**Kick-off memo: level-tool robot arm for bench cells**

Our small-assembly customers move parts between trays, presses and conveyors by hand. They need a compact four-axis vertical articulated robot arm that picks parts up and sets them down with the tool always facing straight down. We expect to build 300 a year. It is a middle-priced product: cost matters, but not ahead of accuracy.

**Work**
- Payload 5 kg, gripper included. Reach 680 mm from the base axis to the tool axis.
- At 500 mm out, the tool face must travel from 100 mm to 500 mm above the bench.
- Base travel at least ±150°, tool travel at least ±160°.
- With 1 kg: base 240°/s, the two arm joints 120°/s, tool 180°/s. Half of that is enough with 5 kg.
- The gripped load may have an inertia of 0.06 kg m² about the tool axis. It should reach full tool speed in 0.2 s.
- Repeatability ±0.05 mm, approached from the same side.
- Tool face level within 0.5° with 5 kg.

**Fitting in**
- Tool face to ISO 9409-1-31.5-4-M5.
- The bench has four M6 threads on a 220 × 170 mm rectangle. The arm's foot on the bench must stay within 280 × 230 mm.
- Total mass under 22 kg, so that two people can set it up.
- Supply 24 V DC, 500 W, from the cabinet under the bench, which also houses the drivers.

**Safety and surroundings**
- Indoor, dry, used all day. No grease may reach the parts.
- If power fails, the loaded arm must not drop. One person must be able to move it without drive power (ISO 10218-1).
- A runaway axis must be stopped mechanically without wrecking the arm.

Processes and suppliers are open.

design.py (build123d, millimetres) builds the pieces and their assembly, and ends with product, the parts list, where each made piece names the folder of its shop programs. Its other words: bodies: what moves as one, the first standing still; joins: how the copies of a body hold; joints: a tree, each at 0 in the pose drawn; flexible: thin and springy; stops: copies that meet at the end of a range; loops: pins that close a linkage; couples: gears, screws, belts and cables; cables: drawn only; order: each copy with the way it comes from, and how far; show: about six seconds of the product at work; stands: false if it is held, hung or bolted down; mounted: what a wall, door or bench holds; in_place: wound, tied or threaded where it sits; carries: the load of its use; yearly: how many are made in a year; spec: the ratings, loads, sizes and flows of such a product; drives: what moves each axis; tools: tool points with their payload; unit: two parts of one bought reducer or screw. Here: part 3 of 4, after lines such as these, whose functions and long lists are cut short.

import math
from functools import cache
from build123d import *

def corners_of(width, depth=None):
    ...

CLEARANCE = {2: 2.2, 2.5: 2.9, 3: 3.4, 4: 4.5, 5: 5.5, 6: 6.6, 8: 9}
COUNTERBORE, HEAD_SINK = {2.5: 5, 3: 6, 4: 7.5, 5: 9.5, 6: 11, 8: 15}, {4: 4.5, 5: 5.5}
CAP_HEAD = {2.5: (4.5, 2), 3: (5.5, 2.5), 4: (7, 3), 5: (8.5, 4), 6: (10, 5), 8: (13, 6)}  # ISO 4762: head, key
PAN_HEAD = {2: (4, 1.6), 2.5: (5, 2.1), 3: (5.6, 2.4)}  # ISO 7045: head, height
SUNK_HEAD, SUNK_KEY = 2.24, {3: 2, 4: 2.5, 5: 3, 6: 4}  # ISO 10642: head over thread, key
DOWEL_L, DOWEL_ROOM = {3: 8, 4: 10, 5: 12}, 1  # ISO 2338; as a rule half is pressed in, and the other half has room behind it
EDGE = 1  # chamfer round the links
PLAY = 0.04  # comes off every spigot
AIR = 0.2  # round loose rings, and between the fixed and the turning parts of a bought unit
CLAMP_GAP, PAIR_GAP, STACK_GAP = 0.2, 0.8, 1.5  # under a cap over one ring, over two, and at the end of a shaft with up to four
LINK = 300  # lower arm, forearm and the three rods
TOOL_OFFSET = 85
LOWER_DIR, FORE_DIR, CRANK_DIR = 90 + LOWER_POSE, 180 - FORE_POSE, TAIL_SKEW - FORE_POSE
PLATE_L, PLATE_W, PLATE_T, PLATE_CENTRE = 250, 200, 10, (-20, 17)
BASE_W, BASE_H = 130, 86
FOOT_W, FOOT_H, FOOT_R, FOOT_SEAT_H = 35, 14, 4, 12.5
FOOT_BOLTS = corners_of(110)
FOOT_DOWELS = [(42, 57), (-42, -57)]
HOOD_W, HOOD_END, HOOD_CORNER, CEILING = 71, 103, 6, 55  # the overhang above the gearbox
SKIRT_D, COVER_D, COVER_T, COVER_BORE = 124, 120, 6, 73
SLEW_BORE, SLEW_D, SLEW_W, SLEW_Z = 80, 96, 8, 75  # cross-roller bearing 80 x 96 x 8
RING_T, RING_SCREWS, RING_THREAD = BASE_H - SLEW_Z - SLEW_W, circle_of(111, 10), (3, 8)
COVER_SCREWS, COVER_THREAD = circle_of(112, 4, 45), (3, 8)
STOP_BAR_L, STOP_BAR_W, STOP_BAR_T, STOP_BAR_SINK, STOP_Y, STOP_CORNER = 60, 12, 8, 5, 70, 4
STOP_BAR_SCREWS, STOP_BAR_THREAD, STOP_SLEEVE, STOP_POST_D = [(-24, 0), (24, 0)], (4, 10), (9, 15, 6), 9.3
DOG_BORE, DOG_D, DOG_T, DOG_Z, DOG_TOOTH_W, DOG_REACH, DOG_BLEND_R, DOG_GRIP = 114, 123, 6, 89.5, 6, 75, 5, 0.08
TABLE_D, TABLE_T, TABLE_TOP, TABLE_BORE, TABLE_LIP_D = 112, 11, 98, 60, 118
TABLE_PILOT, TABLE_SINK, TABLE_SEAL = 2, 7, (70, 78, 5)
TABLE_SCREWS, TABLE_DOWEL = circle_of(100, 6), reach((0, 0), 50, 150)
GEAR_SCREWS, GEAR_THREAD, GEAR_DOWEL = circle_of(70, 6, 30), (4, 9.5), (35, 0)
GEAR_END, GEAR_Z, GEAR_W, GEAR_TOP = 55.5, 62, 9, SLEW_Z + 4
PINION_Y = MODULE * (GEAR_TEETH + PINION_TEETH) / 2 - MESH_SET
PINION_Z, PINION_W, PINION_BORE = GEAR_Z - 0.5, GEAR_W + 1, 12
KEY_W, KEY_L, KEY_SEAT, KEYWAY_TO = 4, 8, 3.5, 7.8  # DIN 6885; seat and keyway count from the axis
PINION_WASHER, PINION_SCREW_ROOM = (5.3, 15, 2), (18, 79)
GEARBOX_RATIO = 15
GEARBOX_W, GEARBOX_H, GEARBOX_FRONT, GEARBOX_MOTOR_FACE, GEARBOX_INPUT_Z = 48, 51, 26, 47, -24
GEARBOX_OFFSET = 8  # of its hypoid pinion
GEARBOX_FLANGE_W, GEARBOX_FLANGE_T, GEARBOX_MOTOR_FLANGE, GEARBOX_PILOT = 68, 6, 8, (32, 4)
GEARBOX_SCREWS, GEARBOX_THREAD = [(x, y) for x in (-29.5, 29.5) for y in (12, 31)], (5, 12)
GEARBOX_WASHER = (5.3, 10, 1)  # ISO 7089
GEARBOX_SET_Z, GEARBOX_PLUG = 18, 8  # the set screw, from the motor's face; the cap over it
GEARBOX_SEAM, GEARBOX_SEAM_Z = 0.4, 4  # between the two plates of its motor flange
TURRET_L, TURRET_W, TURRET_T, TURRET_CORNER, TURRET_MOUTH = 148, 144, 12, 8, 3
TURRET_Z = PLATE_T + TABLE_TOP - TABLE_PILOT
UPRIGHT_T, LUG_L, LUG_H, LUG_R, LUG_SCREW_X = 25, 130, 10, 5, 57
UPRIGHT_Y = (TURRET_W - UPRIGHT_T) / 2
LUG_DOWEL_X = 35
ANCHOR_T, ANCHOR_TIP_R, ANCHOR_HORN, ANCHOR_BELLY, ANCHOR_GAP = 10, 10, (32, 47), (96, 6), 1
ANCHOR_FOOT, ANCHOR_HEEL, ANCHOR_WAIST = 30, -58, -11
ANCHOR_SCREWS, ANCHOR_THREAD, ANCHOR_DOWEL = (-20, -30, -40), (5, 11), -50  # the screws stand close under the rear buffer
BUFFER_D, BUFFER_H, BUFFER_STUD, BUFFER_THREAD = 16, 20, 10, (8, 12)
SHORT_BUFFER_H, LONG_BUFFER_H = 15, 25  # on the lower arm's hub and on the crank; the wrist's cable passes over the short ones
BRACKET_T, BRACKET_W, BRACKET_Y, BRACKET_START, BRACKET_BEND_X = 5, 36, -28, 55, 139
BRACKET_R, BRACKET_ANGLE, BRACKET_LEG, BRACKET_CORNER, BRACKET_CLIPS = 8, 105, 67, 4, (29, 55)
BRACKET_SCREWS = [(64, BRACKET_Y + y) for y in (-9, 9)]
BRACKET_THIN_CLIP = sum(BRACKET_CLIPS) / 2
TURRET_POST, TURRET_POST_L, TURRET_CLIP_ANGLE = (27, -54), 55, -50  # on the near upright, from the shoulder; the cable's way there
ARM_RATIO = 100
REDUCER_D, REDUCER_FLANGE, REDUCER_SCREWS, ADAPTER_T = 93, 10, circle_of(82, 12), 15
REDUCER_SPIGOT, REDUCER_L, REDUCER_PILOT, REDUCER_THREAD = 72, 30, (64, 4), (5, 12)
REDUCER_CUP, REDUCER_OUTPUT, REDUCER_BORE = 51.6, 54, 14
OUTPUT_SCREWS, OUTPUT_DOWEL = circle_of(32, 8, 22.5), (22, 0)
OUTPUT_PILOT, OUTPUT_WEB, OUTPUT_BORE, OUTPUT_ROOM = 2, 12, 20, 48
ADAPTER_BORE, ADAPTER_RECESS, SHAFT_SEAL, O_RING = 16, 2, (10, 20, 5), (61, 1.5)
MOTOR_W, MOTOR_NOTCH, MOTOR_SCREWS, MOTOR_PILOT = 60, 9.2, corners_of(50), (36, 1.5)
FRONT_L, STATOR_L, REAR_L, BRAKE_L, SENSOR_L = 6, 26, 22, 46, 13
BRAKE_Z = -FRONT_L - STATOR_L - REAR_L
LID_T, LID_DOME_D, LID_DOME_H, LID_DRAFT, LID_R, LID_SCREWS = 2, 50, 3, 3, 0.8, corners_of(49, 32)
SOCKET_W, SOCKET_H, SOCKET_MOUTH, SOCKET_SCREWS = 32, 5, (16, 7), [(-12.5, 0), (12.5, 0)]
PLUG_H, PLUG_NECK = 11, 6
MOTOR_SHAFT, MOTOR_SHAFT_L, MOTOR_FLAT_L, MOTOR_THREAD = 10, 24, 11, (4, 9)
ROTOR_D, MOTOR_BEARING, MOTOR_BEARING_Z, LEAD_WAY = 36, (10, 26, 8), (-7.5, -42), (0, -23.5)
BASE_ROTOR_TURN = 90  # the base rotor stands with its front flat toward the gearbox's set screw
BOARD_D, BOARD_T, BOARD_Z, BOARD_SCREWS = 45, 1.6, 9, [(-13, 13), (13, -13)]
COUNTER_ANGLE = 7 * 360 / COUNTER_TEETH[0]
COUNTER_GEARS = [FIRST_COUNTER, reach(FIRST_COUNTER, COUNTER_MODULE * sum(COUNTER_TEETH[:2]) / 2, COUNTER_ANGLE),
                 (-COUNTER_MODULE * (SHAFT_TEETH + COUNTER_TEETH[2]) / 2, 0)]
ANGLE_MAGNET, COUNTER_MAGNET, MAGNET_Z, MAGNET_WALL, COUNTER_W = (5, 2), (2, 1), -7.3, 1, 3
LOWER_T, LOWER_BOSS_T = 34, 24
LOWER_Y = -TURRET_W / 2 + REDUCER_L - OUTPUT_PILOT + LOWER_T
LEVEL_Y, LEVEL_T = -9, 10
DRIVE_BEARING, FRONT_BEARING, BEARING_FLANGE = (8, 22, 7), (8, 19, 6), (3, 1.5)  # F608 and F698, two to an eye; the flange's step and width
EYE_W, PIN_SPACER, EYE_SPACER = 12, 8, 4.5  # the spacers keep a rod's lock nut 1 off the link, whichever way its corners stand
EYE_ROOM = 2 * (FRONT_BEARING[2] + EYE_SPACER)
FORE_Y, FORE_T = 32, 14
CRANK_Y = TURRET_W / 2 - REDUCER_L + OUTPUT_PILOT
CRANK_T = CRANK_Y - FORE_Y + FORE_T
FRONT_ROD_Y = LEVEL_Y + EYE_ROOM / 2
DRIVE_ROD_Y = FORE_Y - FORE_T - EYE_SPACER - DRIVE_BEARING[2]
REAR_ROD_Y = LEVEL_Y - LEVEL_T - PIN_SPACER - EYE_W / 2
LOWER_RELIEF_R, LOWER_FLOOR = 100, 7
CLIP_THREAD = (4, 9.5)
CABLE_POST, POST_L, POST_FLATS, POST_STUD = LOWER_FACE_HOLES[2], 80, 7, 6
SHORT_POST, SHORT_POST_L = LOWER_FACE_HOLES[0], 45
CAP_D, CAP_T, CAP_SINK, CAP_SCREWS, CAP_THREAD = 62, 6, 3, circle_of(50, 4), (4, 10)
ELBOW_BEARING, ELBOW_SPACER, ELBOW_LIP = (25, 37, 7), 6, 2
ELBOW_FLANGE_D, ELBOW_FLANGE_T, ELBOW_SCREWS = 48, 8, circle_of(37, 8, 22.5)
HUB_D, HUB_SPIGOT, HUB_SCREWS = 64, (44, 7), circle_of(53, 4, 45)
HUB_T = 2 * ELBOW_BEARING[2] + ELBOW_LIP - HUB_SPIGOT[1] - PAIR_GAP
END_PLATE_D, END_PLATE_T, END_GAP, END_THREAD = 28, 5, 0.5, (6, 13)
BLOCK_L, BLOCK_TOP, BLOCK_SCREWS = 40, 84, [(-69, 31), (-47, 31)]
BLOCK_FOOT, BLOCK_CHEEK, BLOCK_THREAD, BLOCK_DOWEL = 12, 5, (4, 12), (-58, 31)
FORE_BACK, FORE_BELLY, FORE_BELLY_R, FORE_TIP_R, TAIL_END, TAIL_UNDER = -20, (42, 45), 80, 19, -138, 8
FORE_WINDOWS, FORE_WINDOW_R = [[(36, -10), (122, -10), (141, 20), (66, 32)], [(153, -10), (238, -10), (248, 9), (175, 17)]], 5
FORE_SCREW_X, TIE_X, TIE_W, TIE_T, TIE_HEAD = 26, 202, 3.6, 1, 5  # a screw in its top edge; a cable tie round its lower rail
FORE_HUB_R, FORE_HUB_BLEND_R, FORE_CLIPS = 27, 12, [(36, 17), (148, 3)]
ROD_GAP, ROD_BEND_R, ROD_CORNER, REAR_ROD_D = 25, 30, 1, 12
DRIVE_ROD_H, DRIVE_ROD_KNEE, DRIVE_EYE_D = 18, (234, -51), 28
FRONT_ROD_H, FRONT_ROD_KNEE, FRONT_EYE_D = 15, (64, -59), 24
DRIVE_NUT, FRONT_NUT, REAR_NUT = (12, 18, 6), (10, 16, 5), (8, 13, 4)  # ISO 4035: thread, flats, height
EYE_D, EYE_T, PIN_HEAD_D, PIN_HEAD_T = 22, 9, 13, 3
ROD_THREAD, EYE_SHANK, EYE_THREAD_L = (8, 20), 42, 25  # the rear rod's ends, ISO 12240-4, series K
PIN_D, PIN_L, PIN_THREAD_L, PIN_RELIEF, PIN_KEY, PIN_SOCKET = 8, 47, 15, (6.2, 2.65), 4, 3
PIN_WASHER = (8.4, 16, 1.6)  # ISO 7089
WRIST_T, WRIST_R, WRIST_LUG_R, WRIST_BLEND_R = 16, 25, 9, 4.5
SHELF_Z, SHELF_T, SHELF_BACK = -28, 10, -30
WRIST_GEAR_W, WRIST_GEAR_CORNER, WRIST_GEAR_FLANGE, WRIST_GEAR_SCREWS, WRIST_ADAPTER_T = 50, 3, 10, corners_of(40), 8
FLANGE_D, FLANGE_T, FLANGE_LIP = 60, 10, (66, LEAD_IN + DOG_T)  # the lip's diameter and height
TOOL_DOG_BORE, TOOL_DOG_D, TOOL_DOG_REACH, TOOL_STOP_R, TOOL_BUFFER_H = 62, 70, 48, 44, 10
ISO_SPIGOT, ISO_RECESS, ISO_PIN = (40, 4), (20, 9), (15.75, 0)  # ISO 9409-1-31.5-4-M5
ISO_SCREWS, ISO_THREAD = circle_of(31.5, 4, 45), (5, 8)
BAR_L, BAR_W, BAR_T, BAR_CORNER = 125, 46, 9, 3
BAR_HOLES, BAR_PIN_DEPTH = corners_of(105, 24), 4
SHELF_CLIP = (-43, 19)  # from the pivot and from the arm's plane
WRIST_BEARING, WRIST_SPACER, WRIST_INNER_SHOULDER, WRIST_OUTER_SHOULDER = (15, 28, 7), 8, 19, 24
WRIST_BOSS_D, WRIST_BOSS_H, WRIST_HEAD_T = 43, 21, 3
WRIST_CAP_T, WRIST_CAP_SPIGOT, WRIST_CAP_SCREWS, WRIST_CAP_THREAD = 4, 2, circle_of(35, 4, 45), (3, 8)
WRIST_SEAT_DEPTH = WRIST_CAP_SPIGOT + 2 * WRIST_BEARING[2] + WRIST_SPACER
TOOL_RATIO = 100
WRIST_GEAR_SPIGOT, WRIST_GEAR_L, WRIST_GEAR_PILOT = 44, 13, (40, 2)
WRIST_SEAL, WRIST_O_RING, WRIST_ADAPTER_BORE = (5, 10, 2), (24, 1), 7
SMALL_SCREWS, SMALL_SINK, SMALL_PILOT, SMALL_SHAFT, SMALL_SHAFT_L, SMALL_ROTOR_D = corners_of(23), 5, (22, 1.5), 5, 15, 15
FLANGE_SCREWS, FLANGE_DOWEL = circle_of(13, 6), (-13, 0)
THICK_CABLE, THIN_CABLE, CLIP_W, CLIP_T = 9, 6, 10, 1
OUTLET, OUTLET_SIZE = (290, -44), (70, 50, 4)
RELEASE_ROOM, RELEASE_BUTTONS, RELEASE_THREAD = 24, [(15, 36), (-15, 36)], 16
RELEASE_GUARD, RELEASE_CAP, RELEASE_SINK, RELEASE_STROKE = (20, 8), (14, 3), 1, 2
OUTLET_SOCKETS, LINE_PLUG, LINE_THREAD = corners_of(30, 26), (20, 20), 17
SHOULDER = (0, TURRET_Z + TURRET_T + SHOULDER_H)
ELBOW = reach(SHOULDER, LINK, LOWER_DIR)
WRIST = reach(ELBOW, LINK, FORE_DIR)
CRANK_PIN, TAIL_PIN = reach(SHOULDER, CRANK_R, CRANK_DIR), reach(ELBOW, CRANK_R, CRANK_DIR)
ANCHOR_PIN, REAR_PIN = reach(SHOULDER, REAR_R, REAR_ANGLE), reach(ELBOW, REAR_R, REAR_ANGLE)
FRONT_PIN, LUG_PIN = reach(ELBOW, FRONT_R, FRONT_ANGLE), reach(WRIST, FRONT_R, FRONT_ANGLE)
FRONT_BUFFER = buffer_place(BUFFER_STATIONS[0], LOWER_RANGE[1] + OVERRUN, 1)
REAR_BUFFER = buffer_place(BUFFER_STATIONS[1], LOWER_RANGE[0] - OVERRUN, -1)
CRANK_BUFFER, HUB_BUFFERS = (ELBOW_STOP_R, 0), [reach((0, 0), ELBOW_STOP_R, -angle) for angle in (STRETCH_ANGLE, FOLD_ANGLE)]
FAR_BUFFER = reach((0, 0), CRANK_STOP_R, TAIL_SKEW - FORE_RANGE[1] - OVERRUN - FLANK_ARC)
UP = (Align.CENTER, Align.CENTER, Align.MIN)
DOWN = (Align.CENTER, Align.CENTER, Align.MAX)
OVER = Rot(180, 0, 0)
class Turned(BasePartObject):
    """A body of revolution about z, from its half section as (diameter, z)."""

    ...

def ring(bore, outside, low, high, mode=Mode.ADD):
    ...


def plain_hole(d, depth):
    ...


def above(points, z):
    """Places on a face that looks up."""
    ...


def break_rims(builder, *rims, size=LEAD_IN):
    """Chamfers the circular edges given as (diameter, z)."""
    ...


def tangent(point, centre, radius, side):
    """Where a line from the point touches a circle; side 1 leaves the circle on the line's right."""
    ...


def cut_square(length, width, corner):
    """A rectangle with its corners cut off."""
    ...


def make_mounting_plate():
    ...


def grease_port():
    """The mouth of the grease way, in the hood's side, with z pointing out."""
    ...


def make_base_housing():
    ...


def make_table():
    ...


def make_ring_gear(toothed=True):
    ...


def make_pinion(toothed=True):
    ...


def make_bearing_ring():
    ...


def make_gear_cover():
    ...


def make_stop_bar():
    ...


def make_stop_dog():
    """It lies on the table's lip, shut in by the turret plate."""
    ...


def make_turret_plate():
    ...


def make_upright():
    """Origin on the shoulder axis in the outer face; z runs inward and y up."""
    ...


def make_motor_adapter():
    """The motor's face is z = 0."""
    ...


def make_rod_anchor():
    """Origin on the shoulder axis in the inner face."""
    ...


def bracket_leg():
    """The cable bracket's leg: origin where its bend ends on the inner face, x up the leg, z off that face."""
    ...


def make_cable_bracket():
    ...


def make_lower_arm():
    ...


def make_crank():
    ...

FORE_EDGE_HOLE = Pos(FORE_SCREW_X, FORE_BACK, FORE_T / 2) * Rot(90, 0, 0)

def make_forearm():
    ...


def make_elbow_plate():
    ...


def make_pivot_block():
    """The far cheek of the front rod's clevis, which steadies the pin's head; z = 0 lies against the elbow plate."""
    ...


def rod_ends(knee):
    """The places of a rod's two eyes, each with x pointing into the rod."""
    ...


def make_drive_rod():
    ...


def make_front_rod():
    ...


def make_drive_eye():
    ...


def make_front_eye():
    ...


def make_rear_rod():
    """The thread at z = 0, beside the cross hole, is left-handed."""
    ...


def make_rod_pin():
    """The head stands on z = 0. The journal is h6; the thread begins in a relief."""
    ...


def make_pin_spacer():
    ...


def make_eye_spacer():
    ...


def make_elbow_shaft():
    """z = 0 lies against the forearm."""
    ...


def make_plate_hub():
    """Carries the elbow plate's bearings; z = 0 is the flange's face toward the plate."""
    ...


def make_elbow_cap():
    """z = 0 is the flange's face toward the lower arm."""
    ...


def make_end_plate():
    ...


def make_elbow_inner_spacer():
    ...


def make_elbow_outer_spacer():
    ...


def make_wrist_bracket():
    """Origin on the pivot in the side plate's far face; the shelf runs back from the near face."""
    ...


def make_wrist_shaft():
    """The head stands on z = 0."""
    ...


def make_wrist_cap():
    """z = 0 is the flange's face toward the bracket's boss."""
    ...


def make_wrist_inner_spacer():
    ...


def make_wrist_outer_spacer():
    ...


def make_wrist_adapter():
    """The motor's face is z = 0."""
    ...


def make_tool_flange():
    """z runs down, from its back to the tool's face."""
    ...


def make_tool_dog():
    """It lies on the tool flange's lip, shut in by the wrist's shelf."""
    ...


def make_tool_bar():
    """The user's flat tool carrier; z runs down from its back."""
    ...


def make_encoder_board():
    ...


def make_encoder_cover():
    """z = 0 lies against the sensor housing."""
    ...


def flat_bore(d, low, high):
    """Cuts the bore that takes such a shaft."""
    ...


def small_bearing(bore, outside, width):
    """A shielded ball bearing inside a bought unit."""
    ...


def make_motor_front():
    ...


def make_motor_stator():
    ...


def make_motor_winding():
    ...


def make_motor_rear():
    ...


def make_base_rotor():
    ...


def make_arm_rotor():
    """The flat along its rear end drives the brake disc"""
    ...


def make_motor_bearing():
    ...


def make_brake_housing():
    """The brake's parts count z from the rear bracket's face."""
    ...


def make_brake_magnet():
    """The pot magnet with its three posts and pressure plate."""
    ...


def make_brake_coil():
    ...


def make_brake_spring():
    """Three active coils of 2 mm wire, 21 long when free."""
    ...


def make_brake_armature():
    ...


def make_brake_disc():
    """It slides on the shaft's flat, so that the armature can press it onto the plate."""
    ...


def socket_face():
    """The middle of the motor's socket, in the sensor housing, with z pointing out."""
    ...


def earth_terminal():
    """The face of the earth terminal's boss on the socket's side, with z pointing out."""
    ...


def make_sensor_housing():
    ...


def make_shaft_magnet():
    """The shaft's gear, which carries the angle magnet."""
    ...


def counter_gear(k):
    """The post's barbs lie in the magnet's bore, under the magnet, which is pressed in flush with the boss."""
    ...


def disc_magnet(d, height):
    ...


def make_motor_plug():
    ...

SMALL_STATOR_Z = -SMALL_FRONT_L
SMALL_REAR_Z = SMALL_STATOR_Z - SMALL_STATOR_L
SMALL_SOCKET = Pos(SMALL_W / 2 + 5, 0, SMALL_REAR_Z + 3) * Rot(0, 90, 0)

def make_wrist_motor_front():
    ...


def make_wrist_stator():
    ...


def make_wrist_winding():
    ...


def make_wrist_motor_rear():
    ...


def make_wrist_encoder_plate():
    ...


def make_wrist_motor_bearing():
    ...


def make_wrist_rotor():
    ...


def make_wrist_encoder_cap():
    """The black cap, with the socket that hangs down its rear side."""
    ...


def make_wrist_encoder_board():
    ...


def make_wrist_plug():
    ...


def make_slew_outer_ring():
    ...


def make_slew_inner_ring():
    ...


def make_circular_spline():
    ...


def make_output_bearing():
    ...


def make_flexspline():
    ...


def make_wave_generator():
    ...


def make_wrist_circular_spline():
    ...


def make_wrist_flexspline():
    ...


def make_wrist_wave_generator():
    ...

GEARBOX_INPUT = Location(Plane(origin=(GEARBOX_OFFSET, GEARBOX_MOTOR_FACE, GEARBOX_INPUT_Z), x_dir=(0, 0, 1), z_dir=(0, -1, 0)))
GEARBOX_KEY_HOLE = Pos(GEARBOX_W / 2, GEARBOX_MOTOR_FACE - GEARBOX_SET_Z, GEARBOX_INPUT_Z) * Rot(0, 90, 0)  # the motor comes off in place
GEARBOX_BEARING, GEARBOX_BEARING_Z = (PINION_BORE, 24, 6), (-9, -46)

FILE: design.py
def make_gearbox_case():
    back = GEARBOX_MOTOR_FACE - GEARBOX_MOTOR_FLANGE
    with BuildSketch() as seam:
        Rectangle(MOTOR_W, MOTOR_W)
        add(cut_square(MOTOR_W - 2 * GEARBOX_SEAM, MOTOR_W - 2 * GEARBOX_SEAM, 2), mode=Mode.SUBTRACT)
    with BuildPart() as case:
        with Locations((0, back, 0)):
            Box(GEARBOX_W, back + GEARBOX_FRONT, GEARBOX_H, align=(Align.CENTER, Align.MAX, Align.MAX))
            Box(GEARBOX_FLANGE_W, back, GEARBOX_FLANGE_T, align=(Align.CENTER, Align.MAX, Align.MAX))
        extrude(GEARBOX_INPUT * cut_square(MOTOR_W, MOTOR_W, 2), GEARBOX_MOTOR_FLANGE)
        extrude(GEARBOX_INPUT * Pos(0, 0, GEARBOX_SEAM_Z) * seam.sketch, GEARBOX_SEAM, mode=Mode.SUBTRACT)
        Cylinder((GEARBOX_PILOT[0] - PLAY) / 2, GEARBOX_PILOT[1], align=UP)
        ring(0, GEARBOX_W - 4, -40, -11, Mode.SUBTRACT)
        ring(0, GEARBOX_BEARING[1], GEARBOX_BEARING_Z[1], GEARBOX_BEARING_Z[0] + GEARBOX_BEARING[2], Mode.SUBTRACT)
        ring(0, 16 + 2 * AIR, -4, GEARBOX_PILOT[1], Mode.SUBTRACT)
        with Locations(*GEARBOX_SCREWS):
            plain_hole(CLEARANCE[5], GEARBOX_FLANGE_T)
        with Locations(GEARBOX_INPUT):
            ring(0, MOTOR_PILOT[0], 0, 2, Mode.SUBTRACT)
            ring(0, 20 + PLAY, 0, 36, Mode.SUBTRACT)
            with Locations(*MOTOR_SCREWS):
                ring(0, 4, 0, GEARBOX_MOTOR_FLANGE, Mode.SUBTRACT)
        with Locations(GEARBOX_KEY_HOLE):
            plain_hole(GEARBOX_PLUG, GEARBOX_W / 2 - GEARBOX_OFFSET)
    return case.part


def make_gearbox_bearing():
    return small_bearing(*GEARBOX_BEARING)


def make_gearbox_output():
    shoulder, top = PINION_Z - CEILING, PINION_Z - CEILING + PINION_W - END_GAP
    with BuildPart() as shaft:
        ring(0, PINION_BORE, GEARBOX_BEARING_Z[1] + 0.5, top)
        ring(0, 16, -2.8, shoulder)
        Turned([(0, -13), (41, -13), (41, -19.5), (28, -20.8), (28, -18), (0, -18)])
        with Locations((KEY_SEAT, 0, shoulder + 1)):
            Box(KEY_W, KEY_W, KEY_L, align=(Align.MIN, Align.CENTER, Align.MIN), mode=Mode.SUBTRACT)
        with above([(0, 0)], top):
            plain_hole(5, 11)
    return shaft.part


def make_gearbox_input():
    """The hypoid pinion on its sleeve; z counts from the motor's face."""
    with BuildPart() as pinion:
        Turned([(0, MOTOR_SHAFT_L - MOTOR_FLAT_L), (20, MOTOR_SHAFT_L - MOTOR_FLAT_L), (20, 25.5), (8.2, 25.5), (8.2, 28), (5.6, 35), (0, 35)])
        flat_bore(MOTOR_SHAFT, 0, MOTOR_SHAFT_L)
        with Locations(Pos(10, 0, GEARBOX_SET_Z) * Rot(0, 90, 0)):
            plain_hole(4, 10)
    return pinion.part


# ------------------------------------------------------------------------------------------------ bought: small parts
def make_rod_end():
    """The housing: the pivot is z, and the M8 shank runs along x."""
    with BuildPart() as end:
        Cylinder(EYE_D / 2, EYE_T)
        chamfer(end.edges().filter_by(GeomType.CIRCLE), 1)
        with Locations(Rot(0, 90, 0)):
            Turned([(0, 9), (8, 9), (8, EYE_SHANK - 0.6), (6.8, EYE_SHANK), (0, EYE_SHANK)])
        Cylinder(6.5, EYE_T, mode=Mode.SUBTRACT)
        Cylinder(8 + PLAY / 2, 6 + PLAY, mode=Mode.SUBTRACT)
    return end.part


def make_rod_end_ring():
    with BuildPart() as inner:
        ring(PIN_D, 12, -EYE_W / 2, EYE_W / 2)
        ring(PIN_D, 16, -3, 3)
    return inner.part


def ball_track(bore, outside, width, play=0, mode=Mode.ADD):
    """The row of balls of a deep-groove bearing, or its groove."""
    with Locations((0, 0, width / 2)):
        Torus((bore + outside) / 4, (outside - bore) / 7 + play, mode=mode)


def flanged_inner(bore, outside, width):
    with BuildPart() as inner:
        add(bearing_inner(bore, outside, width))
        ball_track(bore, outside, width)
    return inner.part


def flanged_outer(bore, outside, width):
    """The outer ring with its flange at z = width; its seals stand back from its faces."""
    (step, flange), seal = BEARING_FLANGE, bore + 0.36 * (outside - bore)
    with BuildPart() as outer:
        ring(seal, outside, AIR, width - AIR)
        ring(outside - 3, outside, 0, width)
        ring(outside, outside + step, width - flange, width)
        break_rims(outer, (outside, 0), (outside + step, width), size=0.15)
        ball_track(bore, outside, width, PLAY, Mode.SUBTRACT)
    return outer.part


def bearing_inner(bore, outside, width):
    with BuildPart() as inner:
        ring(bore, bore + 0.32 * (outside - bore), 0, width)
    return inner.part


def bearing_outer(bore, outside, width):
    with BuildPart() as outer:
        ring(bore + 0.36 * (outside - bore), outside, 0, width)
        break_rims(outer, (outside, 0), (outside, width), size=0.15)
    return outer.part


def shaft_seal(bore, outside, width):
    """A lip seal, open toward +z."""
    with BuildPart() as seal:
        Turned([(bore + 1.5, 0), (outside, 0), (outside, width), (outside - 2, width), (outside - 2, 1), (bore + 3, 1),
                (bore + 2, width - 1), (bore, width - 1), (bore, width - 2)])
    return seal.part


def make_wrist_seal():
    bore, outside, width = WRIST_SEAL
    with BuildPart() as seal:
        Turned([(bore + 1, 0), (outside, 0), (outside, width), (outside - 1.5, width), (outside - 1.5, 0.7), (bore + 2, 0.7),
                (bore + 1, width), (bore, width), (bore, width - 0.7)])
    return seal.part


def o_ring(bore, cord):
    with BuildPart() as part:
        Torus((bore + cord) / 2, cord / 2)
    return part.part


def sealing_cap(d):
    with BuildPart() as plug:
        Turned([(0, 0), (d, 0), (d, -4), (d - 3, -4), (d - 3, -1.5), (0, -1.5)])
    return plug.part


def hex_socket(key, top, depth):
    with BuildSketch(Plane.XY.offset(top)) as socket:
        RegularPolygon(key / 2, 6, major_radius=False)
    extrude(socket.sketch, -depth, mode=Mode.SUBTRACT)


def shank(size, length):
    tip = min(0.12 * size, 0.6)
    return [(size, tip - length), (size - 2 * tip, -length), (0, -length)]

@cache
def cap_screw(size, length):
    head, key = CAP_HEAD[size]
    with BuildPart() as screw:
        Turned([(0, size), (0.9 * head, size), (head, 0.9 * size), (head, 0), (size, 0), *shank(size, length)])
        hex_socket(key, size, 0.55 * size)
    return screw.part


@cache
def sunk_screw(size, length):
    with BuildPart() as screw:
        Turned([(0, 0), (SUNK_HEAD * size, 0), (size, (1 - SUNK_HEAD) * size / 2), *shank(size, length)])
        hex_socket(SUNK_KEY[size], 0, 0.44 * size)
    return screw.part


@cache
def pan_screw(size, length):
    head, height = PAN_HEAD[size]
    with BuildPart() as screw:
        Turned([(0, height), (0.6 * head, height), (0.9 * head, 0.75 * height), (head, 0.45 * height), (head, 0), (size, 0), *shank(size, length)])
        with Locations(Pos(0, 0, height), Pos(0, 0, height) * Rot(0, 0, 90)):
            Box(0.5 * head, 0.12 * head, 0.6 * height, align=DOWN, mode=Mode.SUBTRACT)
    return screw.part


def set_screw(size, length):
    with BuildPart() as screw:
        Turned([(0, 0), (size, 0), *shank(size, length)])
        hex_socket(size / 2, 0, 0.39 * length)
    return screw.part


def nut(size, flats, height):
    with BuildPart() as part:
        with BuildSketch():
            RegularPolygon(flats / 2, 6, major_radius=False)
        extrude(amount=height)
        edge = 0.06 * flats
        Turned([(size, 0), (flats, 0), (1.16 * flats, edge), (1.16 * flats, height - edge), (flats, height), (size, height)], Mode.INTERSECT)
    return part.part


def locking_nut(size, flats, height, overall):
    """A nut with a nylon insert in its collar."""
    with BuildPart() as part:
        add(nut(size, flats, height))
        Turned([(size, height), (0.94 * flats, height), (0.8 * flats, overall), (size, overall)])
    return part.part


@cache
def dowel(d):
    with BuildPart() as pin:
        Cylinder(d / 2, DOWEL_L[d], align=UP)
        chamfer(pin.edges().filter_by(GeomType.CIRCLE), d / 10)
    return pin.part


def washer(bore, outside, thickness):
    with BuildPart() as part:
        ring(bore, outside, 0, thickness)
    return part.part


def make_key():
    with BuildPart() as key:
        Box(KEY_W, KEY_W, KEY_L, align=(Align.MIN, Align.CENTER, Align.MIN))
    return key.part


def stop_bolt(height):
    size = BUFFER_THREAD[0]
    with BuildPart() as buffer:
        Turned([(0, height), (BUFFER_D - 2, height), (BUFFER_D, height - 1), (BUFFER_D, 0), (size, 0), *shank(size, BUFFER_STUD)])
        hex_socket(6, height, 4)
    return buffer.part


def make_tolerance_ring():
    """The tolerance ring presses on the table's rim and in the dog's bore. Its waves are"""
    return washer(TABLE_D - PLAY - DOG_GRIP, DOG_BORE + DOG_GRIP, DOG_T)


def clip_eye(cable):
    """Where a clip holds its cable, from its screw; the cable runs along x."""
    return Vector(0, cable / 2 + CLIP_T + 5, cable / 2 + CLIP_T)


def clip(cable):
    eye = clip_eye(cable)
    with BuildPart() as part:
        with BuildSketch(Plane.YZ):
            with Locations((-5, 0)):
                Rectangle(eye.Y + 5, 2 * CLIP_T, align=Align.MIN)
            with Locations((eye.Y, eye.Z)):
                Circle(cable / 2 + CLIP_T)
                Circle(cable / 2, mode=Mode.SUBTRACT)
        extrude(amount=CLIP_W / 2, both=True)
        with above([(0, 0)], 2 * CLIP_T):
            plain_hole(CLEARANCE[4], 2 * CLIP_T)
    return part.part


def standoff(length):
    """z = 0 is its shoulder; the stud points down."""
    size = CLIP_THREAD[0]
    with BuildPart() as post:
        with BuildSketch():
            RegularPolygon(POST_FLATS / 2, 6, major_radius=False)
        extrude(amount=length)
        Turned([(0, 0), (size, 0), *shank(size, POST_STUD)])
        with above([(0, 0)], length):
            plain_hole(*CLIP_THREAD)
    return post.part


def tie_place():
    """Where the cable tie sits on the forearm's lower edge, with x along that edge, and the width of the rail there."""
    edge, window = Vector(tangent(FORE_BELLY, (LINK, 0), FORE_TIP_R, 1)) - Vector(FORE_BELLY), FORE_WINDOWS[1][2:]
    at = Vector(FORE_BELLY) + edge * (TIE_X - FORE_BELLY[0]) / edge.X
    return Pos(at) * Rot(0, 0, math.degrees(math.atan2(edge.Y, edge.X))), Edge.make_line(*window).distance_to(at) + AIR


def make_cable_tie():
    """Drawn tight round the forearm's lower rail and the cable behind it."""
    rail = tie_place()[1]
    with BuildPart() as tie:
        with BuildSketch(Plane.YZ):
            held = Polygon((0, 0), (0, FORE_T), (-rail, FORE_T), (-rail, 0), (-rail / 2 - THIN_CABLE / 3, -THIN_CABLE),
                           (-rail / 2 + THIN_CABLE / 3, -THIN_CABLE), align=None)
            offset(amount=TIE_T)
            add(held, mode=Mode.SUBTRACT)
        extrude(amount=TIE_W / 2, both=True)
        with Locations((0, 0, FORE_T / 2)):
            Box(TIE_HEAD, TIE_HEAD, TIE_HEAD, align=(Align.CENTER, Align.MIN, Align.CENTER))
    return tie.part


def make_table_socket():
    """The four-way bulkhead in the table, below which the drivers stand."""
    with BuildPart() as socket:
        with BuildSketch(), Locations((0, RELEASE_ROOM / 2)):
            RectangleRounded(OUTLET_SIZE[0], OUTLET_SIZE[1] + RELEASE_ROOM, 8)
        extrude(amount=OUTLET_SIZE[2])
        with above(OUTLET_SOCKETS, OUTLET_SIZE[2]):
            plain_hole(LINE_THREAD, OUTLET_SIZE[2])
        with above(RELEASE_BUTTONS, OUTLET_SIZE[2]):
            plain_hole(RELEASE_THREAD, OUTLET_SIZE[2])
    return socket.part


def make_release_switch():
    """Its guard stands on z = 0. The contact block under the table is left off"""
    d, height = RELEASE_GUARD
    with BuildPart() as switch:
        Turned([(0, height), (d, height), (d, 0), (RELEASE_THREAD, 0), (RELEASE_THREAD, -OUTLET_SIZE[2]), (0, -OUTLET_SIZE[2])])
        break_rims(switch, (d, height), size=EDGE)
        with above([(0, 0)], height):
            plain_hole(RELEASE_CAP[0] + AIR, RELEASE_SINK + RELEASE_CAP[1] + RELEASE_STROKE)
    return switch.part


def make_release_button():
    top = RELEASE_GUARD[1] - RELEASE_SINK
    with BuildPart() as button:
        ring(0, RELEASE_CAP[0], top - RELEASE_CAP[1], top)
        break_rims(button, (RELEASE_CAP[0], top))
    return button.part


def make_line_plug():
    """Its keyed insert and the coupling nut that screws into the socket are one body here"""
    d, length = LINE_PLUG
    with BuildPart() as plug:
        Turned([(0, length), (d - 4, length), (d, length / 2), (d, 0), (LINE_THREAD, 0), (LINE_THREAD, -OUTLET_SIZE[2]), (0, -OUTLET_SIZE[2])])
    return plug.part


# ------------------------------------------------------------------------------------------------ places
def side(point, y, angle=0):
    """A place in a layer of the linkage: x along the link, z toward the near side."""
    return Pos(point[0], y, point[1]) * Rot(90, 0, 0) * Rot(0, 0, angle)


def on(frames, points, z, turn=Location()):
    """Places at points and a height, in one frame or in each of several."""
    return [frame * Pos(x, y, z) * turn for frame in (frames if isinstance(frames, list) else [frames]) for x, y in points]


def copies_of(piece, places):
    return [place * piece for place in places]


def dowels(d, places):
    """Dowels that stand half on each side of a joint's face."""
    return [place * Pos(0, 0, -DOWEL_L[d] / 2) * dowel(d) for place in places]


def along(frame, *heights):
    return [frame * Pos(0, 0, z) for z in heights]


CENTRE = [(0, 0)]
BASE = Pos(0, 0, PLATE_T)
GEARBOX = BASE * Pos(0, PINION_Y, CEILING)
PINION = BASE * Pos(0, PINION_Y, PINION_Z) * Rot(0, 0, -90)
STOP_BAR = BASE * Pos(0, STOP_Y, BASE_H - STOP_BAR_SINK)
TURRET = Pos(0, 0, TURRET_Z)
DOG = BASE * Pos(0, 0, DOG_Z)
DECK = TURRET * Pos(0, 0, TURRET_T)
DRIVES = [side(SHOULDER, -TURRET_W / 2) * Rot(0, 180, 0), side(SHOULDER, TURRET_W / 2)]  # lower arm's, forearm's
OUTPUTS = [DRIVES[0] * Rot(0, 0, 180 - LOWER_DIR), DRIVES[1] * Rot(0, 0, CRANK_DIR)]
ARM_MOTORS = [drive * Pos(0, 0, -REDUCER_FLANGE - ADAPTER_T) for drive in DRIVES]
BASE_MOTOR = GEARBOX * GEARBOX_INPUT
BASE_ROTOR = BASE_MOTOR * Rot(0, 0, -BASE_ROTOR_TURN)
MOTORS = [BASE_MOTOR, *ARM_MOTORS]
BRAKES = [motor * Pos(0, 0, BRAKE_Z) for motor in ARM_MOTORS]
SENSORS = [BASE_MOTOR * Pos(0, 0, BRAKE_Z), *[brake * Pos(0, 0, -BRAKE_L) for brake in BRAKES]]
COUNTERS = [on(SENSORS, [at], 0, Rot(0, 0, turn)) for at, turn in zip(COUNTER_GEARS, (0, COUNTER_ANGLE, 0))]
BOARDS = on(SENSORS, CENTRE, -BOARD_Z - BOARD_T)
LIDS = [sensor * Pos(0, 0, -SENSOR_L) * OVER for sensor in SENSORS]
PLUGS = [sensor * socket_face() for sensor in SENSORS]
ANCHOR = side(SHOULDER, UPRIGHT_T - TURRET_W / 2)
ANCHOR_FACE = ANCHOR * Pos(REDUCER_D / 2, 0, ANCHOR_T / 2) * Rot(0, 90, 0)
LOWER = side(SHOULDER, LOWER_Y, LOWER_DIR)
ELBOW_CAP = LOWER * Pos(LINK, 0, LOWER_T + PAIR_GAP)
CRANK = side(SHOULDER, CRANK_Y, CRANK_DIR)
FORE = side(ELBOW, FORE_Y, FORE_DIR)
LEVEL = side(ELBOW, LEVEL_Y)
HUB = LEVEL * Pos(0, 0, -PAIR_GAP)
HAND = side(WRIST, LEVEL_Y)
WRIST_BOSS = HAND * Pos(0, 0, -WRIST_BOSS_H)
WRIST_CAP = WRIST_BOSS * OVER * Pos(0, 0, PAIR_GAP)
WRIST_DRIVE = Pos(WRIST[0] - TOOL_OFFSET, 0, WRIST[1] + SHELF_Z + SHELF_T) * OVER
WRIST_MOTOR = WRIST_DRIVE * Pos(0, 0, -WRIST_GEAR_FLANGE - WRIST_ADAPTER_T)
WRIST_PLUG = WRIST_MOTOR * SMALL_SOCKET * Rot(0, 0, 90)
FLANGE = WRIST_DRIVE * Pos(0, 0, WRIST_GEAR_L - OUTPUT_PILOT)
TOOL_DOG = FLANGE * Pos(0, 0, FLANGE_LIP[1]) * OVER * Rot(0, 0, -90)  # its tooth points away from the buffer
TOOL_FACE = FLANGE * Pos(0, 0, FLANGE_T + ISO_SPIGOT[1])
DRIVE_ROD, FRONT_ROD = side(CRANK_PIN, DRIVE_ROD_Y, LOWER_DIR), side(FRONT_PIN, FRONT_ROD_Y, FORE_DIR)
REAR_ROD = side(ANCHOR_PIN, REAR_ROD_Y, LOWER_DIR)
EYES = [rod * eye for rod, knee in ((DRIVE_ROD, DRIVE_ROD_KNEE), (FRONT_ROD, FRONT_ROD_KNEE), (REAR_ROD, (LINK / 2, 0))) for eye in rod_ends(knee)]
EYE_SHANKS = [eye * Rot(0, 90, 0) * Rot(0, 0, 90) for eye in EYES[:4]]
EYE_BEARINGS = [eye * turn for eye in EYES[:4] for turn in (Location(), OVER)]
ROD_FACES = [eye * Pos(ROD_GAP, 0) * Rot(0, -90, 0) * Rot(0, 0, 90) for eye in EYES]
# Each pin, in the order of the eyes: its pivot, and the y of its head's and its washer's face
PINS = [(CRANK_PIN, DRIVE_ROD_Y - DRIVE_BEARING[2], FORE_Y),
        (TAIL_PIN, DRIVE_ROD_Y - DRIVE_BEARING[2], FORE_Y),
        (FRONT_PIN, LEVEL_Y + EYE_ROOM, LEVEL_Y - LEVEL_T),
        (LUG_PIN, LEVEL_Y - WRIST_T + PIN_HEAD_T, LEVEL_Y + EYE_ROOM),
        (ANCHOR_PIN, REAR_ROD_Y + EYE_W / 2, UPRIGHT_T - TURRET_W / 2 - ANCHOR_T),
        (REAR_PIN, LEVEL_Y, REAR_ROD_Y - EYE_W / 2)]
PIN_HEADS = [side(point, head) * (OVER if head > far else Location()) for point, head, far in PINS]
PIN_NUTS = [side(point, far) * (OVER if far > head else Location()) for point, head, far in PINS]
EYE_SPACERS = [side(CRANK_PIN, FORE_Y - FORE_T), side(TAIL_PIN, FORE_Y - FORE_T),
               *[side(point, LEVEL_Y + y) for point in (FRONT_PIN, LUG_PIN) for y in (EYE_SPACER, EYE_ROOM)]]
BUFFERS = [*on(ANCHOR, [FRONT_BUFFER, REAR_BUFFER], 0, OVER), *on(DRIVES[1], [FAR_BUFFER], UPRIGHT_T)]
ELBOW_STACK = HUB * Pos(0, 0, ELBOW_LIP - HUB_T)
BALL, GAP = ELBOW_BEARING[2], ELBOW_SPACER
ELBOW_BEARINGS = along(ELBOW_STACK, 0, BALL, 2 * BALL + GAP, 3 * BALL + 2 * GAP)
WRIST_STACK = WRIST_BOSS * Pos(0, 0, WRIST_CAP_SPIGOT)
WRIST_BEARINGS = along(WRIST_STACK, 0, WRIST_BEARING[2] + WRIST_SPACER)
END_PLATES = [ELBOW_STACK * Pos(0, 0, 4 * BALL + 2 * GAP), FORE * Pos(LINK, 0) * OVER]
POST = LOWER * Pos(*CABLE_POST, LOWER_T - LOWER_FLOOR) * OVER
SHOULDER_POSTS = [LOWER * Pos(*SHORT_POST, LOWER_T - LOWER_FLOOR) * Rot(0, 180, 0), ANCHOR * Pos(*TURRET_POST) * Rot(0, 0, TURRET_CLIP_ANGLE) * OVER]
TIE = FORE * tie_place()[0]
THIN_CLIPS = [*on(FORE, FORE_CLIPS, 0, Rot(0, 180, 0)), SHOULDER_POSTS[0] * Pos(0, 0, SHORT_POST_L), SHOULDER_POSTS[1] * Pos(0, 0, TURRET_POST_L),
              Pos(WRIST[0] + SHELF_CLIP[0], SHELF_CLIP[1], WRIST[1] + SHELF_Z + SHELF_T) * Rot(0, 0, -90), POST * Pos(0, 0, POST_L)]
BRACKET_CLIP = DECK * bracket_leg() * Pos(BRACKET_THIN_CLIP, 0)
INNER_CLIPS = on(DECK * bracket_leg(), [(x, 0) for x in BRACKET_CLIPS], 0, Rot(0, 0, 180))
OUTER_CLIPS = on(DECK * bracket_leg(), [(x, 0) for x in BRACKET_CLIPS], -BRACKET_T, OVER)
LINE_PLUGS = on(Pos(*OUTLET), OUTLET_SOCKETS, OUTLET_SIZE[2])
RELEASES = on(Pos(*OUTLET), RELEASE_BUTTONS, OUTLET_SIZE[2])  # lower arm's, forearm's

if __name__ == "__main__":
    assembly = Compound(children=[
        Location() * make_mounting_plate(),  # Mounting plate-1
        BASE * make_base_housing(),  # Base housing-1
        BASE * make_table(),  # Table-1
        BASE * make_ring_gear(),  # Ring gear-1
        PINION * make_pinion(),  # Pinion-1
        BASE * Pos(0, 0, BASE_H - RING_T) * make_bearing_ring(),  # Bearing ring-1
        BASE * Pos(0, 0, CEILING) * make_gear_cover(),  # Gear cover-1
        STOP_BAR * make_stop_bar(),  # Stop bar-1
        DOG * make_stop_dog(),  # Stop dog-1
        TURRET * make_turret_plate(),  # Turret plate-1
        *copies_of(make_upright(), DRIVES),  # Upright
        *copies_of(make_motor_adapter(), ARM_MOTORS),  # Motor adapter
        ANCHOR * make_rod_anchor(),  # Rod anchor-1
        DECK * make_cable_bracket(),  # Cable bracket-1
        LOWER * make_lower_arm(),  # Lower arm-1
        CRANK * make_crank(),  # Crank-1
        FORE * make_forearm(),  # Forearm-1
        LEVEL * make_elbow_plate(),  # Elbow plate-1
        LEVEL * make_pivot_block(),  # Pivot block-1
        HUB * make_plate_hub(),  # Plate hub-1
        FORE * Pos(0, 0, FORE_T) * make_elbow_shaft(),  # Elbow shaft-1
        ELBOW_CAP * make_elbow_cap(),  # Elbow cap-1
        *copies_of(make_elbow_inner_spacer(), along(ELBOW_STACK, 2 * BALL, 3 * BALL + GAP)),  # Elbow inner spacer
        ELBOW_STACK * Pos(0, 0, 3 * BALL + GAP) * make_elbow_outer_spacer(),  # Elbow outer spacer-1
        *copies_of(make_end_plate(), END_PLATES),  # End plate
        DRIVE_ROD * make_drive_rod(),  # Drive rod-1
        FRONT_ROD * make_front_rod(),  # Front rod-1
        *copies_of(make_drive_eye(), EYE_SHANKS[:2]),  # Drive eye
        *copies_of(make_front_eye(), EYE_SHANKS[2:]),  # Front eye
        REAR_ROD * Pos(ROD_GAP, 0) * Rot(0, 90, 0) * make_rear_rod(),  # Rear rod-1
        *copies_of(make_rod_pin(), PIN_HEADS),  # Rod pin
        *copies_of(make_pin_spacer(), [side(ANCHOR_PIN, REAR_ROD_Y - EYE_W / 2), side(REAR_PIN, LEVEL_Y - LEVEL_T)]),  # Pin spacer
        *copies_of(make_eye_spacer(), EYE_SPACERS),  # Eye spacer
        HAND * make_wrist_bracket(),  # Wrist bracket-1
        WRIST_BOSS * Pos(0, 0, WRIST_SEAT_DEPTH) * make_wrist_shaft(),  # Wrist shaft-1
        WRIST_CAP * make_wrist_cap(),  # Wrist cap-1
        *copies_of(make_wrist_inner_spacer(), along(WRIST_STACK, WRIST_BEARING[2], -WRIST_SPACER)),  # Wrist inner spacer
        WRIST_STACK * Pos(0, 0, WRIST_BEARING[2]) * make_wrist_outer_spacer(),  # Wrist outer spacer-1
        WRIST_MOTOR * make_wrist_adapter(),  # Wrist adapter-1
        FLANGE * make_tool_flange(),  # Tool flange-1
        TOOL_DOG * make_tool_dog(),  # Tool dog-1
        TOOL_FACE * Pos(0, 0, -OUTPUT_PILOT) * make_tool_bar(),  # Tool bar-1
        *copies_of(make_encoder_board(), BOARDS),  # Encoder board
        *copies_of(make_encoder_cover(), LIDS),  # Encoder cover
        # 60 mm motors
        *copies_of(make_motor_front(), MOTORS),  # Motor front bracket
        *copies_of(make_motor_stator(), on(MOTORS, CENTRE, -FRONT_L)),  # Motor stator
        *copies_of(make_motor_winding(), on(MOTORS, CENTRE, -FRONT_L)),  # Motor winding
        *copies_of(make_motor_rear(), MOTORS),  # Motor rear bracket
        *copies_of(make_motor_bearing(), [place for motor in MOTORS for place in along(motor, *MOTOR_BEARING_Z)]),  # Motor bearing
        BASE_ROTOR * make_base_rotor(),  # Base rotor-1
        *copies_of(make_arm_rotor(), ARM_MOTORS),  # Arm rotor
        *copies_of(make_brake_housing(), BRAKES),  # Brake housing
        *copies_of(make_brake_magnet(), BRAKES),  # Brake magnet
        *copies_of(make_brake_coil(), BRAKES),  # Brake coil
        *copies_of(make_brake_spring(), BRAKES),  # Brake spring
        *copies_of(make_brake_armature(), BRAKES),  # Brake armature
        *copies_of(make_brake_disc(), BRAKES),  # Brake disc
        *copies_of(make_sensor_housing(), SENSORS),  # Sensor housing
        *copies_of(make_shaft_magnet(), SENSORS),  # Shaft magnet
        *copies_of(counter_gear(0), COUNTERS[0]),  # Counter gear
        *copies_of(counter_gear(1), COUNTERS[1]),  # Second counter gear
        *copies_of(counter_gear(2), COUNTERS[2]),  # Third counter gear
        *copies_of(disc_magnet(*ANGLE_MAGNET), SENSORS),  # Angle magnet
        *copies_of(disc_magnet(*COUNTER_MAGNET), [place for places in zip(*COUNTERS) for place in places]),  # Counter magnet
        # 28 mm motor
        WRIST_MOTOR * make_wrist_motor_front(),  # Wrist motor front bracket-1
        WRIST_MOTOR * Pos(0, 0, SMALL_STATOR_Z) * make_wrist_stator(),  # Wrist stator-1
        WRIST_MOTOR * Pos(0, 0, SMALL_STATOR_Z) * make_wrist_winding(),  # Wrist winding-1
        WRIST_MOTOR * make_wrist_motor_rear(),  # Wrist motor rear bracket-1
        *copies_of(make_wrist_motor_bearing(), along(WRIST_MOTOR, -5, SMALL_REAR_Z - 6)),  # Wrist motor bearing
        WRIST_MOTOR * make_wrist_rotor(),  # Wrist rotor-1
        WRIST_MOTOR * make_wrist_encoder_plate(),  # Wrist encoder plate-1
        WRIST_MOTOR * make_wrist_encoder_cap(),  # Wrist encoder cap-1
        WRIST_MOTOR * make_wrist_encoder_board(),  # Wrist encoder board-1
        # Gears
        GEARBOX * make_gearbox_case(),  # Gearbox case-1
        *copies_of(make_gearbox_bearing(), along(GEARBOX, *GEARBOX_BEARING_Z)),  # Gearbox bearing
        GEARBOX * Rot(0, 0, -90) * make_gearbox_output(),  # Gearbox output-1
        BASE_ROTOR * make_gearbox_input(),  # Gearbox input-1
        *copies_of(make_circular_spline(), DRIVES),  # Circular spline
        *copies_of(make_output_bearing(), DRIVES),  # Output bearing
        *copies_of(make_flexspline(), OUTPUTS),  # Flexspline
        *copies_of(make_wave_generator(), DRIVES),  # Wave generator
        WRIST_DRIVE * make_wrist_circular_spline(),  # Wrist circular spline-1
        WRIST_DRIVE * make_wrist_flexspline(),  # Wrist flexspline-1
        WRIST_DRIVE * make_wrist_wave_generator(),  # Wrist wave generator-1
        # Bearings and seals
        BASE * Pos(0, 0, SLEW_Z) * make_slew_outer_ring(),  # Table bearing outer ring-1
        BASE * Pos(0, 0, SLEW_Z) * make_slew_inner_ring(),  # Table bearing inner ring-1
        *copies_of(bearing_outer(*ELBOW_BEARING), ELBOW_BEARINGS),  # Elbow bearing outer ring
        *copies_of(bearing_inner(*ELBOW_BEARING), ELBOW_BEARINGS),  # Elbow bearing inner ring
        *copies_of(bearing_outer(*WRIST_BEARING), WRIST_BEARINGS),  # Wrist bearing outer ring
        *copies_of(bearing_inner(*WRIST_BEARING), WRIST_BEARINGS),  # Wrist bearing inner ring
        *copies_of(flanged_outer(*DRIVE_BEARING), EYE_BEARINGS[:4]),  # Drive eye bearing outer ring
        *copies_of(flanged_inner(*DRIVE_BEARING), EYE_BEARINGS[:4]),  # Drive eye bearing inner ring
        *copies_of(flanged_outer(*FRONT_BEARING), EYE_BEARINGS[4:]),  # Front eye bearing outer ring
        *copies_of(flanged_inner(*FRONT_BEARING), EYE_BEARINGS[4:]),  # Front eye bearing inner ring
        EYES[4] * make_rod_end(),  # Left-hand rod end-1
        EYES[4] * make_rod_end_ring(),  # Left-hand rod end ring-1
        EYES[5] * make_rod_end(),  # Rod end-1
        EYES[5] * make_rod_end_ring(),  # Rod end ring-1
        BASE * Pos(0, 0, CEILING + COVER_T - TABLE_SEAL[2]) * shaft_seal(*TABLE_SEAL),  # Table seal-1
        *copies_of(shaft_seal(*SHAFT_SEAL), on(ARM_MOTORS, CENTRE, ADAPTER_RECESS)),  # Shaft seal
        *copies_of(o_ring(*O_RING), on(DRIVES, CENTRE, -REDUCER_FLANGE - REDUCER_PILOT[1] / 2)),  # O-ring
        WRIST_MOTOR * Pos(0, 0, ADAPTER_RECESS) * make_wrist_seal(),  # Wrist seal-1
        WRIST_DRIVE * Pos(0, 0, WRIST_O_RING[1] / 4 - WRIST_GEAR_FLANGE - WRIST_GEAR_PILOT[1] - AIR / 2) * o_ring(*WRIST_O_RING),  # Wrist O-ring-1
        *copies_of(sealing_cap(REDUCER_BORE), on(OUTPUTS, CENTRE, REDUCER_L)),  # Bore plug
        GEARBOX * GEARBOX_KEY_HOLE * sealing_cap(GEARBOX_PLUG),  # Gearbox plug-1
        # Buffers, clips and plugs
        *copies_of(stop_bolt(BUFFER_H), BUFFERS),  # Buffer
        *copies_of(stop_bolt(SHORT_BUFFER_H), on(LOWER, HUB_BUFFERS, 0, OVER)),  # Short buffer
        CRANK * Pos(*CRANK_BUFFER, CRANK_T) * stop_bolt(LONG_BUFFER_H),  # Long buffer-1
        WRIST_DRIVE * Pos(TOOL_STOP_R, 0, SHELF_T) * stop_bolt(TOOL_BUFFER_H),  # Tool buffer-1
        TOOL_DOG * washer(FLANGE_D - DOG_GRIP, TOOL_DOG_BORE + DOG_GRIP, DOG_T),  # Tool tolerance ring-1
        DOG * make_tolerance_ring(),  # Tolerance ring-1
        STOP_BAR * Pos(0, 0, STOP_BAR_T) * washer(*STOP_SLEEVE),  # Stop sleeve-1
        POST * standoff(POST_L),  # Cable post-1
        SHOULDER_POSTS[0] * standoff(SHORT_POST_L),  # Short cable post-1
        SHOULDER_POSTS[1] * standoff(TURRET_POST_L),  # Turret cable post-1
        TIE * make_cable_tie(),  # Cable tie-1
        *copies_of(clip(THIN_CABLE), [*THIN_CLIPS, BRACKET_CLIP]),  # Small clip
        *copies_of(clip(THICK_CABLE), INNER_CLIPS + OUTER_CLIPS),  # Large clip
        *copies_of(make_motor_plug(), PLUGS),  # Motor plug
        WRIST_PLUG * make_wrist_plug(),  # Wrist plug-1
        Pos(*OUTLET) * make_table_socket(),  # Table socket-1
        *copies_of(make_line_plug(), LINE_PLUGS),  # Line plug
        *copies_of(make_release_switch(), RELEASES),  # Brake release switch
        *copies_of(make_release_button(), RELEASES),  # Brake release button
        # Fasteners of the base
        *copies_of(cap_screw(8, 22), on(BASE, FOOT_BOLTS, FOOT_SEAT_H)),  # Foot bolt

        *dowels(5, on(BASE, FOOT_DOWELS, 0)),  # Foot dowel
        *copies_of(sunk_screw(3, 10), on(BASE, RING_SCREWS, BASE_H)),  # Ring screw
        *copies_of(sunk_screw(3, 12), on(BASE, COVER_SCREWS, CEILING, OVER)),  # Gear cover screw
        BASE * grease_port() * cap_screw(6, 8),  # Grease plug-1
        *copies_of(cap_screw(4, 20), on(BASE, GEAR_SCREWS, TABLE_TOP - TABLE_SINK)),  # Gear screw
        *dowels(4, on(BASE, [GEAR_DOWEL], GEAR_TOP)),  # Gear dowel
        *copies_of(washer(*GEARBOX_WASHER), on(GEARBOX, GEARBOX_SCREWS, -GEARBOX_FLANGE_T, OVER)),  # Gearbox washer
        *copies_of(cap_screw(5, 16), on(GEARBOX, GEARBOX_SCREWS, -GEARBOX_FLANGE_T - GEARBOX_WASHER[2], OVER)),  # Gearbox screw
        PINION * Pos(KEY_SEAT, 0, 1) * make_key(),  # Key-1
        PINION * Pos(0, 0, PINION_W) * washer(*PINION_WASHER),  # Pinion washer-1
        PINION * Pos(0, 0, PINION_W + PINION_WASHER[2]) * cap_screw(5, 10),  # Pinion screw-1
        BASE_ROTOR * Pos(0.45 * MOTOR_SHAFT + 4, 0, GEARBOX_SET_Z) * Rot(0, 90, 0) * set_screw(4, 4),  # Set screw-1
        *copies_of(cap_screw(4, 12), on(STOP_BAR, STOP_BAR_SCREWS, STOP_BAR_T - HEAD_SINK[4])),  # Stop bar screw
        # Fasteners of the turret and its drives
        *copies_of(cap_screw(5, 12), on(DECK, TABLE_SCREWS, -HEAD_SINK[5])),  # Turret screw
        *dowels(5, on(BASE, [TABLE_DOWEL], TABLE_TOP)),  # Turret dowel
        *copies_of(cap_screw(6, 20), on(DECK, corners_of(2 * LUG_SCREW_X, 2 * UPRIGHT_Y), LUG_H)),  # Upright screw
        *dowels(5, on(DECK, corners_of(2 * LUG_DOWEL_X, 2 * UPRIGHT_Y), 0)),  # Upright dowel
        *copies_of(cap_screw(5, 35), on(ARM_MOTORS, REDUCER_SCREWS, 0, OVER)),  # Reducer screw
        *copies_of(cap_screw(4, 12), on(MOTORS, MOTOR_SCREWS, -FRONT_L, OVER)),  # Motor screw
        *copies_of(cap_screw(3, 10), on(ARM_MOTORS, CENTRE, MOTOR_SHAFT_L + 3)),  # Wave generator screw
        *copies_of(cap_screw(6, 20), on(OUTPUTS, OUTPUT_SCREWS, REDUCER_L + OUTPUT_WEB)),  # Output screw
        *dowels(5, on(OUTPUTS, [OUTPUT_DOWEL], REDUCER_L)),  # Output dowel
        *copies_of(pan_screw(2, 6), on(BOARDS, BOARD_SCREWS, 0, OVER)),  # Board screw
        *copies_of(pan_screw(3, 8), on(LIDS, LID_SCREWS, LID_T)),  # Cover screw
        *copies_of(pan_screw(2.5, 16), on(PLUGS, SOCKET_SCREWS, PLUG_H)),  # Plug screw
        *copies_of(pan_screw(3, 5), [sensor * earth_terminal() for sensor in SENSORS]),  # Earth screw
        *copies_of(cap_screw(5, 40), on(ANCHOR_FACE, [(0, y) for y in ANCHOR_SCREWS], ANCHOR_FOOT)),  # Anchor screw
        *dowels(4, on(ANCHOR_FACE, [(0, ANCHOR_DOWEL)], 0)),  # Anchor dowel
        *copies_of(cap_screw(4, 12), on(DECK, BRACKET_SCREWS, BRACKET_T)),  # Bracket screw
        # Fasteners of the linkage
        *copies_of(cap_screw(4, 16), on(FORE, ELBOW_SCREWS, HEAD_SINK[4], OVER)),  # Elbow shaft screw
        *copies_of(cap_screw(4, 12), on(HUB, HUB_SCREWS, HEAD_SINK[4] - HUB_T, OVER)),  # Hub screw
        *copies_of(cap_screw(4, 16), on(LEVEL, BLOCK_SCREWS, LEVEL_T - HEAD_SINK[4])),  # Block screw
        *dowels(4, on(LEVEL, [BLOCK_DOWEL], 0)),  # Block dowel
        *copies_of(cap_screw(4, 12), on(ELBOW_CAP, CAP_SCREWS, CAP_T - CAP_SINK)),  # Elbow cap screw
        *copies_of(sunk_screw(6, 16), on(END_PLATES, CENTRE, END_PLATE_T)),  # End screw
        FORE * FORE_EDGE_HOLE * cap_screw(4, 6),  # Edge screw-1
        *copies_of(washer(*PIN_WASHER), PIN_NUTS),  # Pin washer
        *copies_of(locking_nut(8, 13, 6.8, 9.2), on(PIN_NUTS, CENTRE, PIN_WASHER[2])),  # Pin nut
        *copies_of(nut(*DRIVE_NUT), ROD_FACES[:2]),  # Drive lock nut
        *copies_of(nut(*FRONT_NUT), ROD_FACES[2:4]),  # Front lock nut
        ROD_FACES[4] * nut(*REAR_NUT),  # Left-hand lock nut-1
        ROD_FACES[5] * nut(*REAR_NUT),  # Lock nut-1
        *copies_of(cap_screw(4, 10), on(THIN_CLIPS, CENTRE, 2 * CLIP_T)),  # Clip screw
        *copies_of(cap_screw(4, 16), on([*INNER_CLIPS, BRACKET_CLIP], CENTRE, 2 * CLIP_T)),  # Clip bolt
        *copies_of(locking_nut(4, 7, 3.2, 5), [*on(OUTER_CLIPS, CENTRE, 2 * CLIP_T), BRACKET_CLIP * Pos(0, 0, -BRACKET_T) * OVER]),  # Clip nut
        # Fasteners of the wrist
        *copies_of(sunk_screw(3, 10), on(WRIST_CAP, WRIST_CAP_SCREWS, WRIST_CAP_T)),  # Wrist cap screw
        *copies_of(cap_screw(4, 25), on(WRIST_MOTOR, WRIST_GEAR_SCREWS, 0, OVER)),  # Wrist gear screw
        *copies_of(cap_screw(2.5, 6), on(WRIST_MOTOR, SMALL_SCREWS, WRIST_ADAPTER_T - SMALL_SINK)),  # Wrist motor screw
        WRIST_MOTOR * Pos(0, 0, SMALL_SHAFT_L + 3) * cap_screw(2.5, 8),  # Wrist wave generator screw-1
        *copies_of(cap_screw(3, 8), on(TOOL_FACE, FLANGE_SCREWS, -ISO_RECESS[1])),  # Flange screw
        *dowels(3, on(WRIST_DRIVE, [FLANGE_DOWEL], WRIST_GEAR_L + DOWEL_ROOM)),  # Flange dowel
        *copies_of(sunk_screw(5, 14), on(TOOL_FACE, ISO_SCREWS, BAR_T - OUTPUT_PILOT)),  # Tool screw
        *dowels(5, on(TOOL_FACE, [ISO_PIN], BAR_PIN_DEPTH - DOWEL_L[5] / 2)),  # Tool dowel
    ])


# ------------------------------------------------------------------------------------------------ product
X, Y, Z = Vector(1, 0, 0), Vector(0, 1, 0), Vector(0, 0, 1)
ALUMINIUM, C45, LAMINATIONS = "aluminium 6061-T6", "steel C45", "electrical steel M270-35A"
BIG_MOTOR = "closed-loop stepper motor 60 mm, 24 V 2.8 A, 1.0 N m"
SMALL_MOTOR = "closed-loop stepper motor 28 mm with absolute encoder, 24 V 1 A, 0.095 N m"
GEARBOX_UNIT = f"right-angle hypoid gearbox {GEARBOX_RATIO}:1, backlash under 1.5 arcmin"
ARM_GEAR = f"strain wave reducer size 20, {ARM_RATIO}:1, with cross-roller output bearing"
WRIST_GEAR = f"strain wave reducer size 8, {TOOL_RATIO}:1, flat 50 mm square unit with cross-roller output bearing"
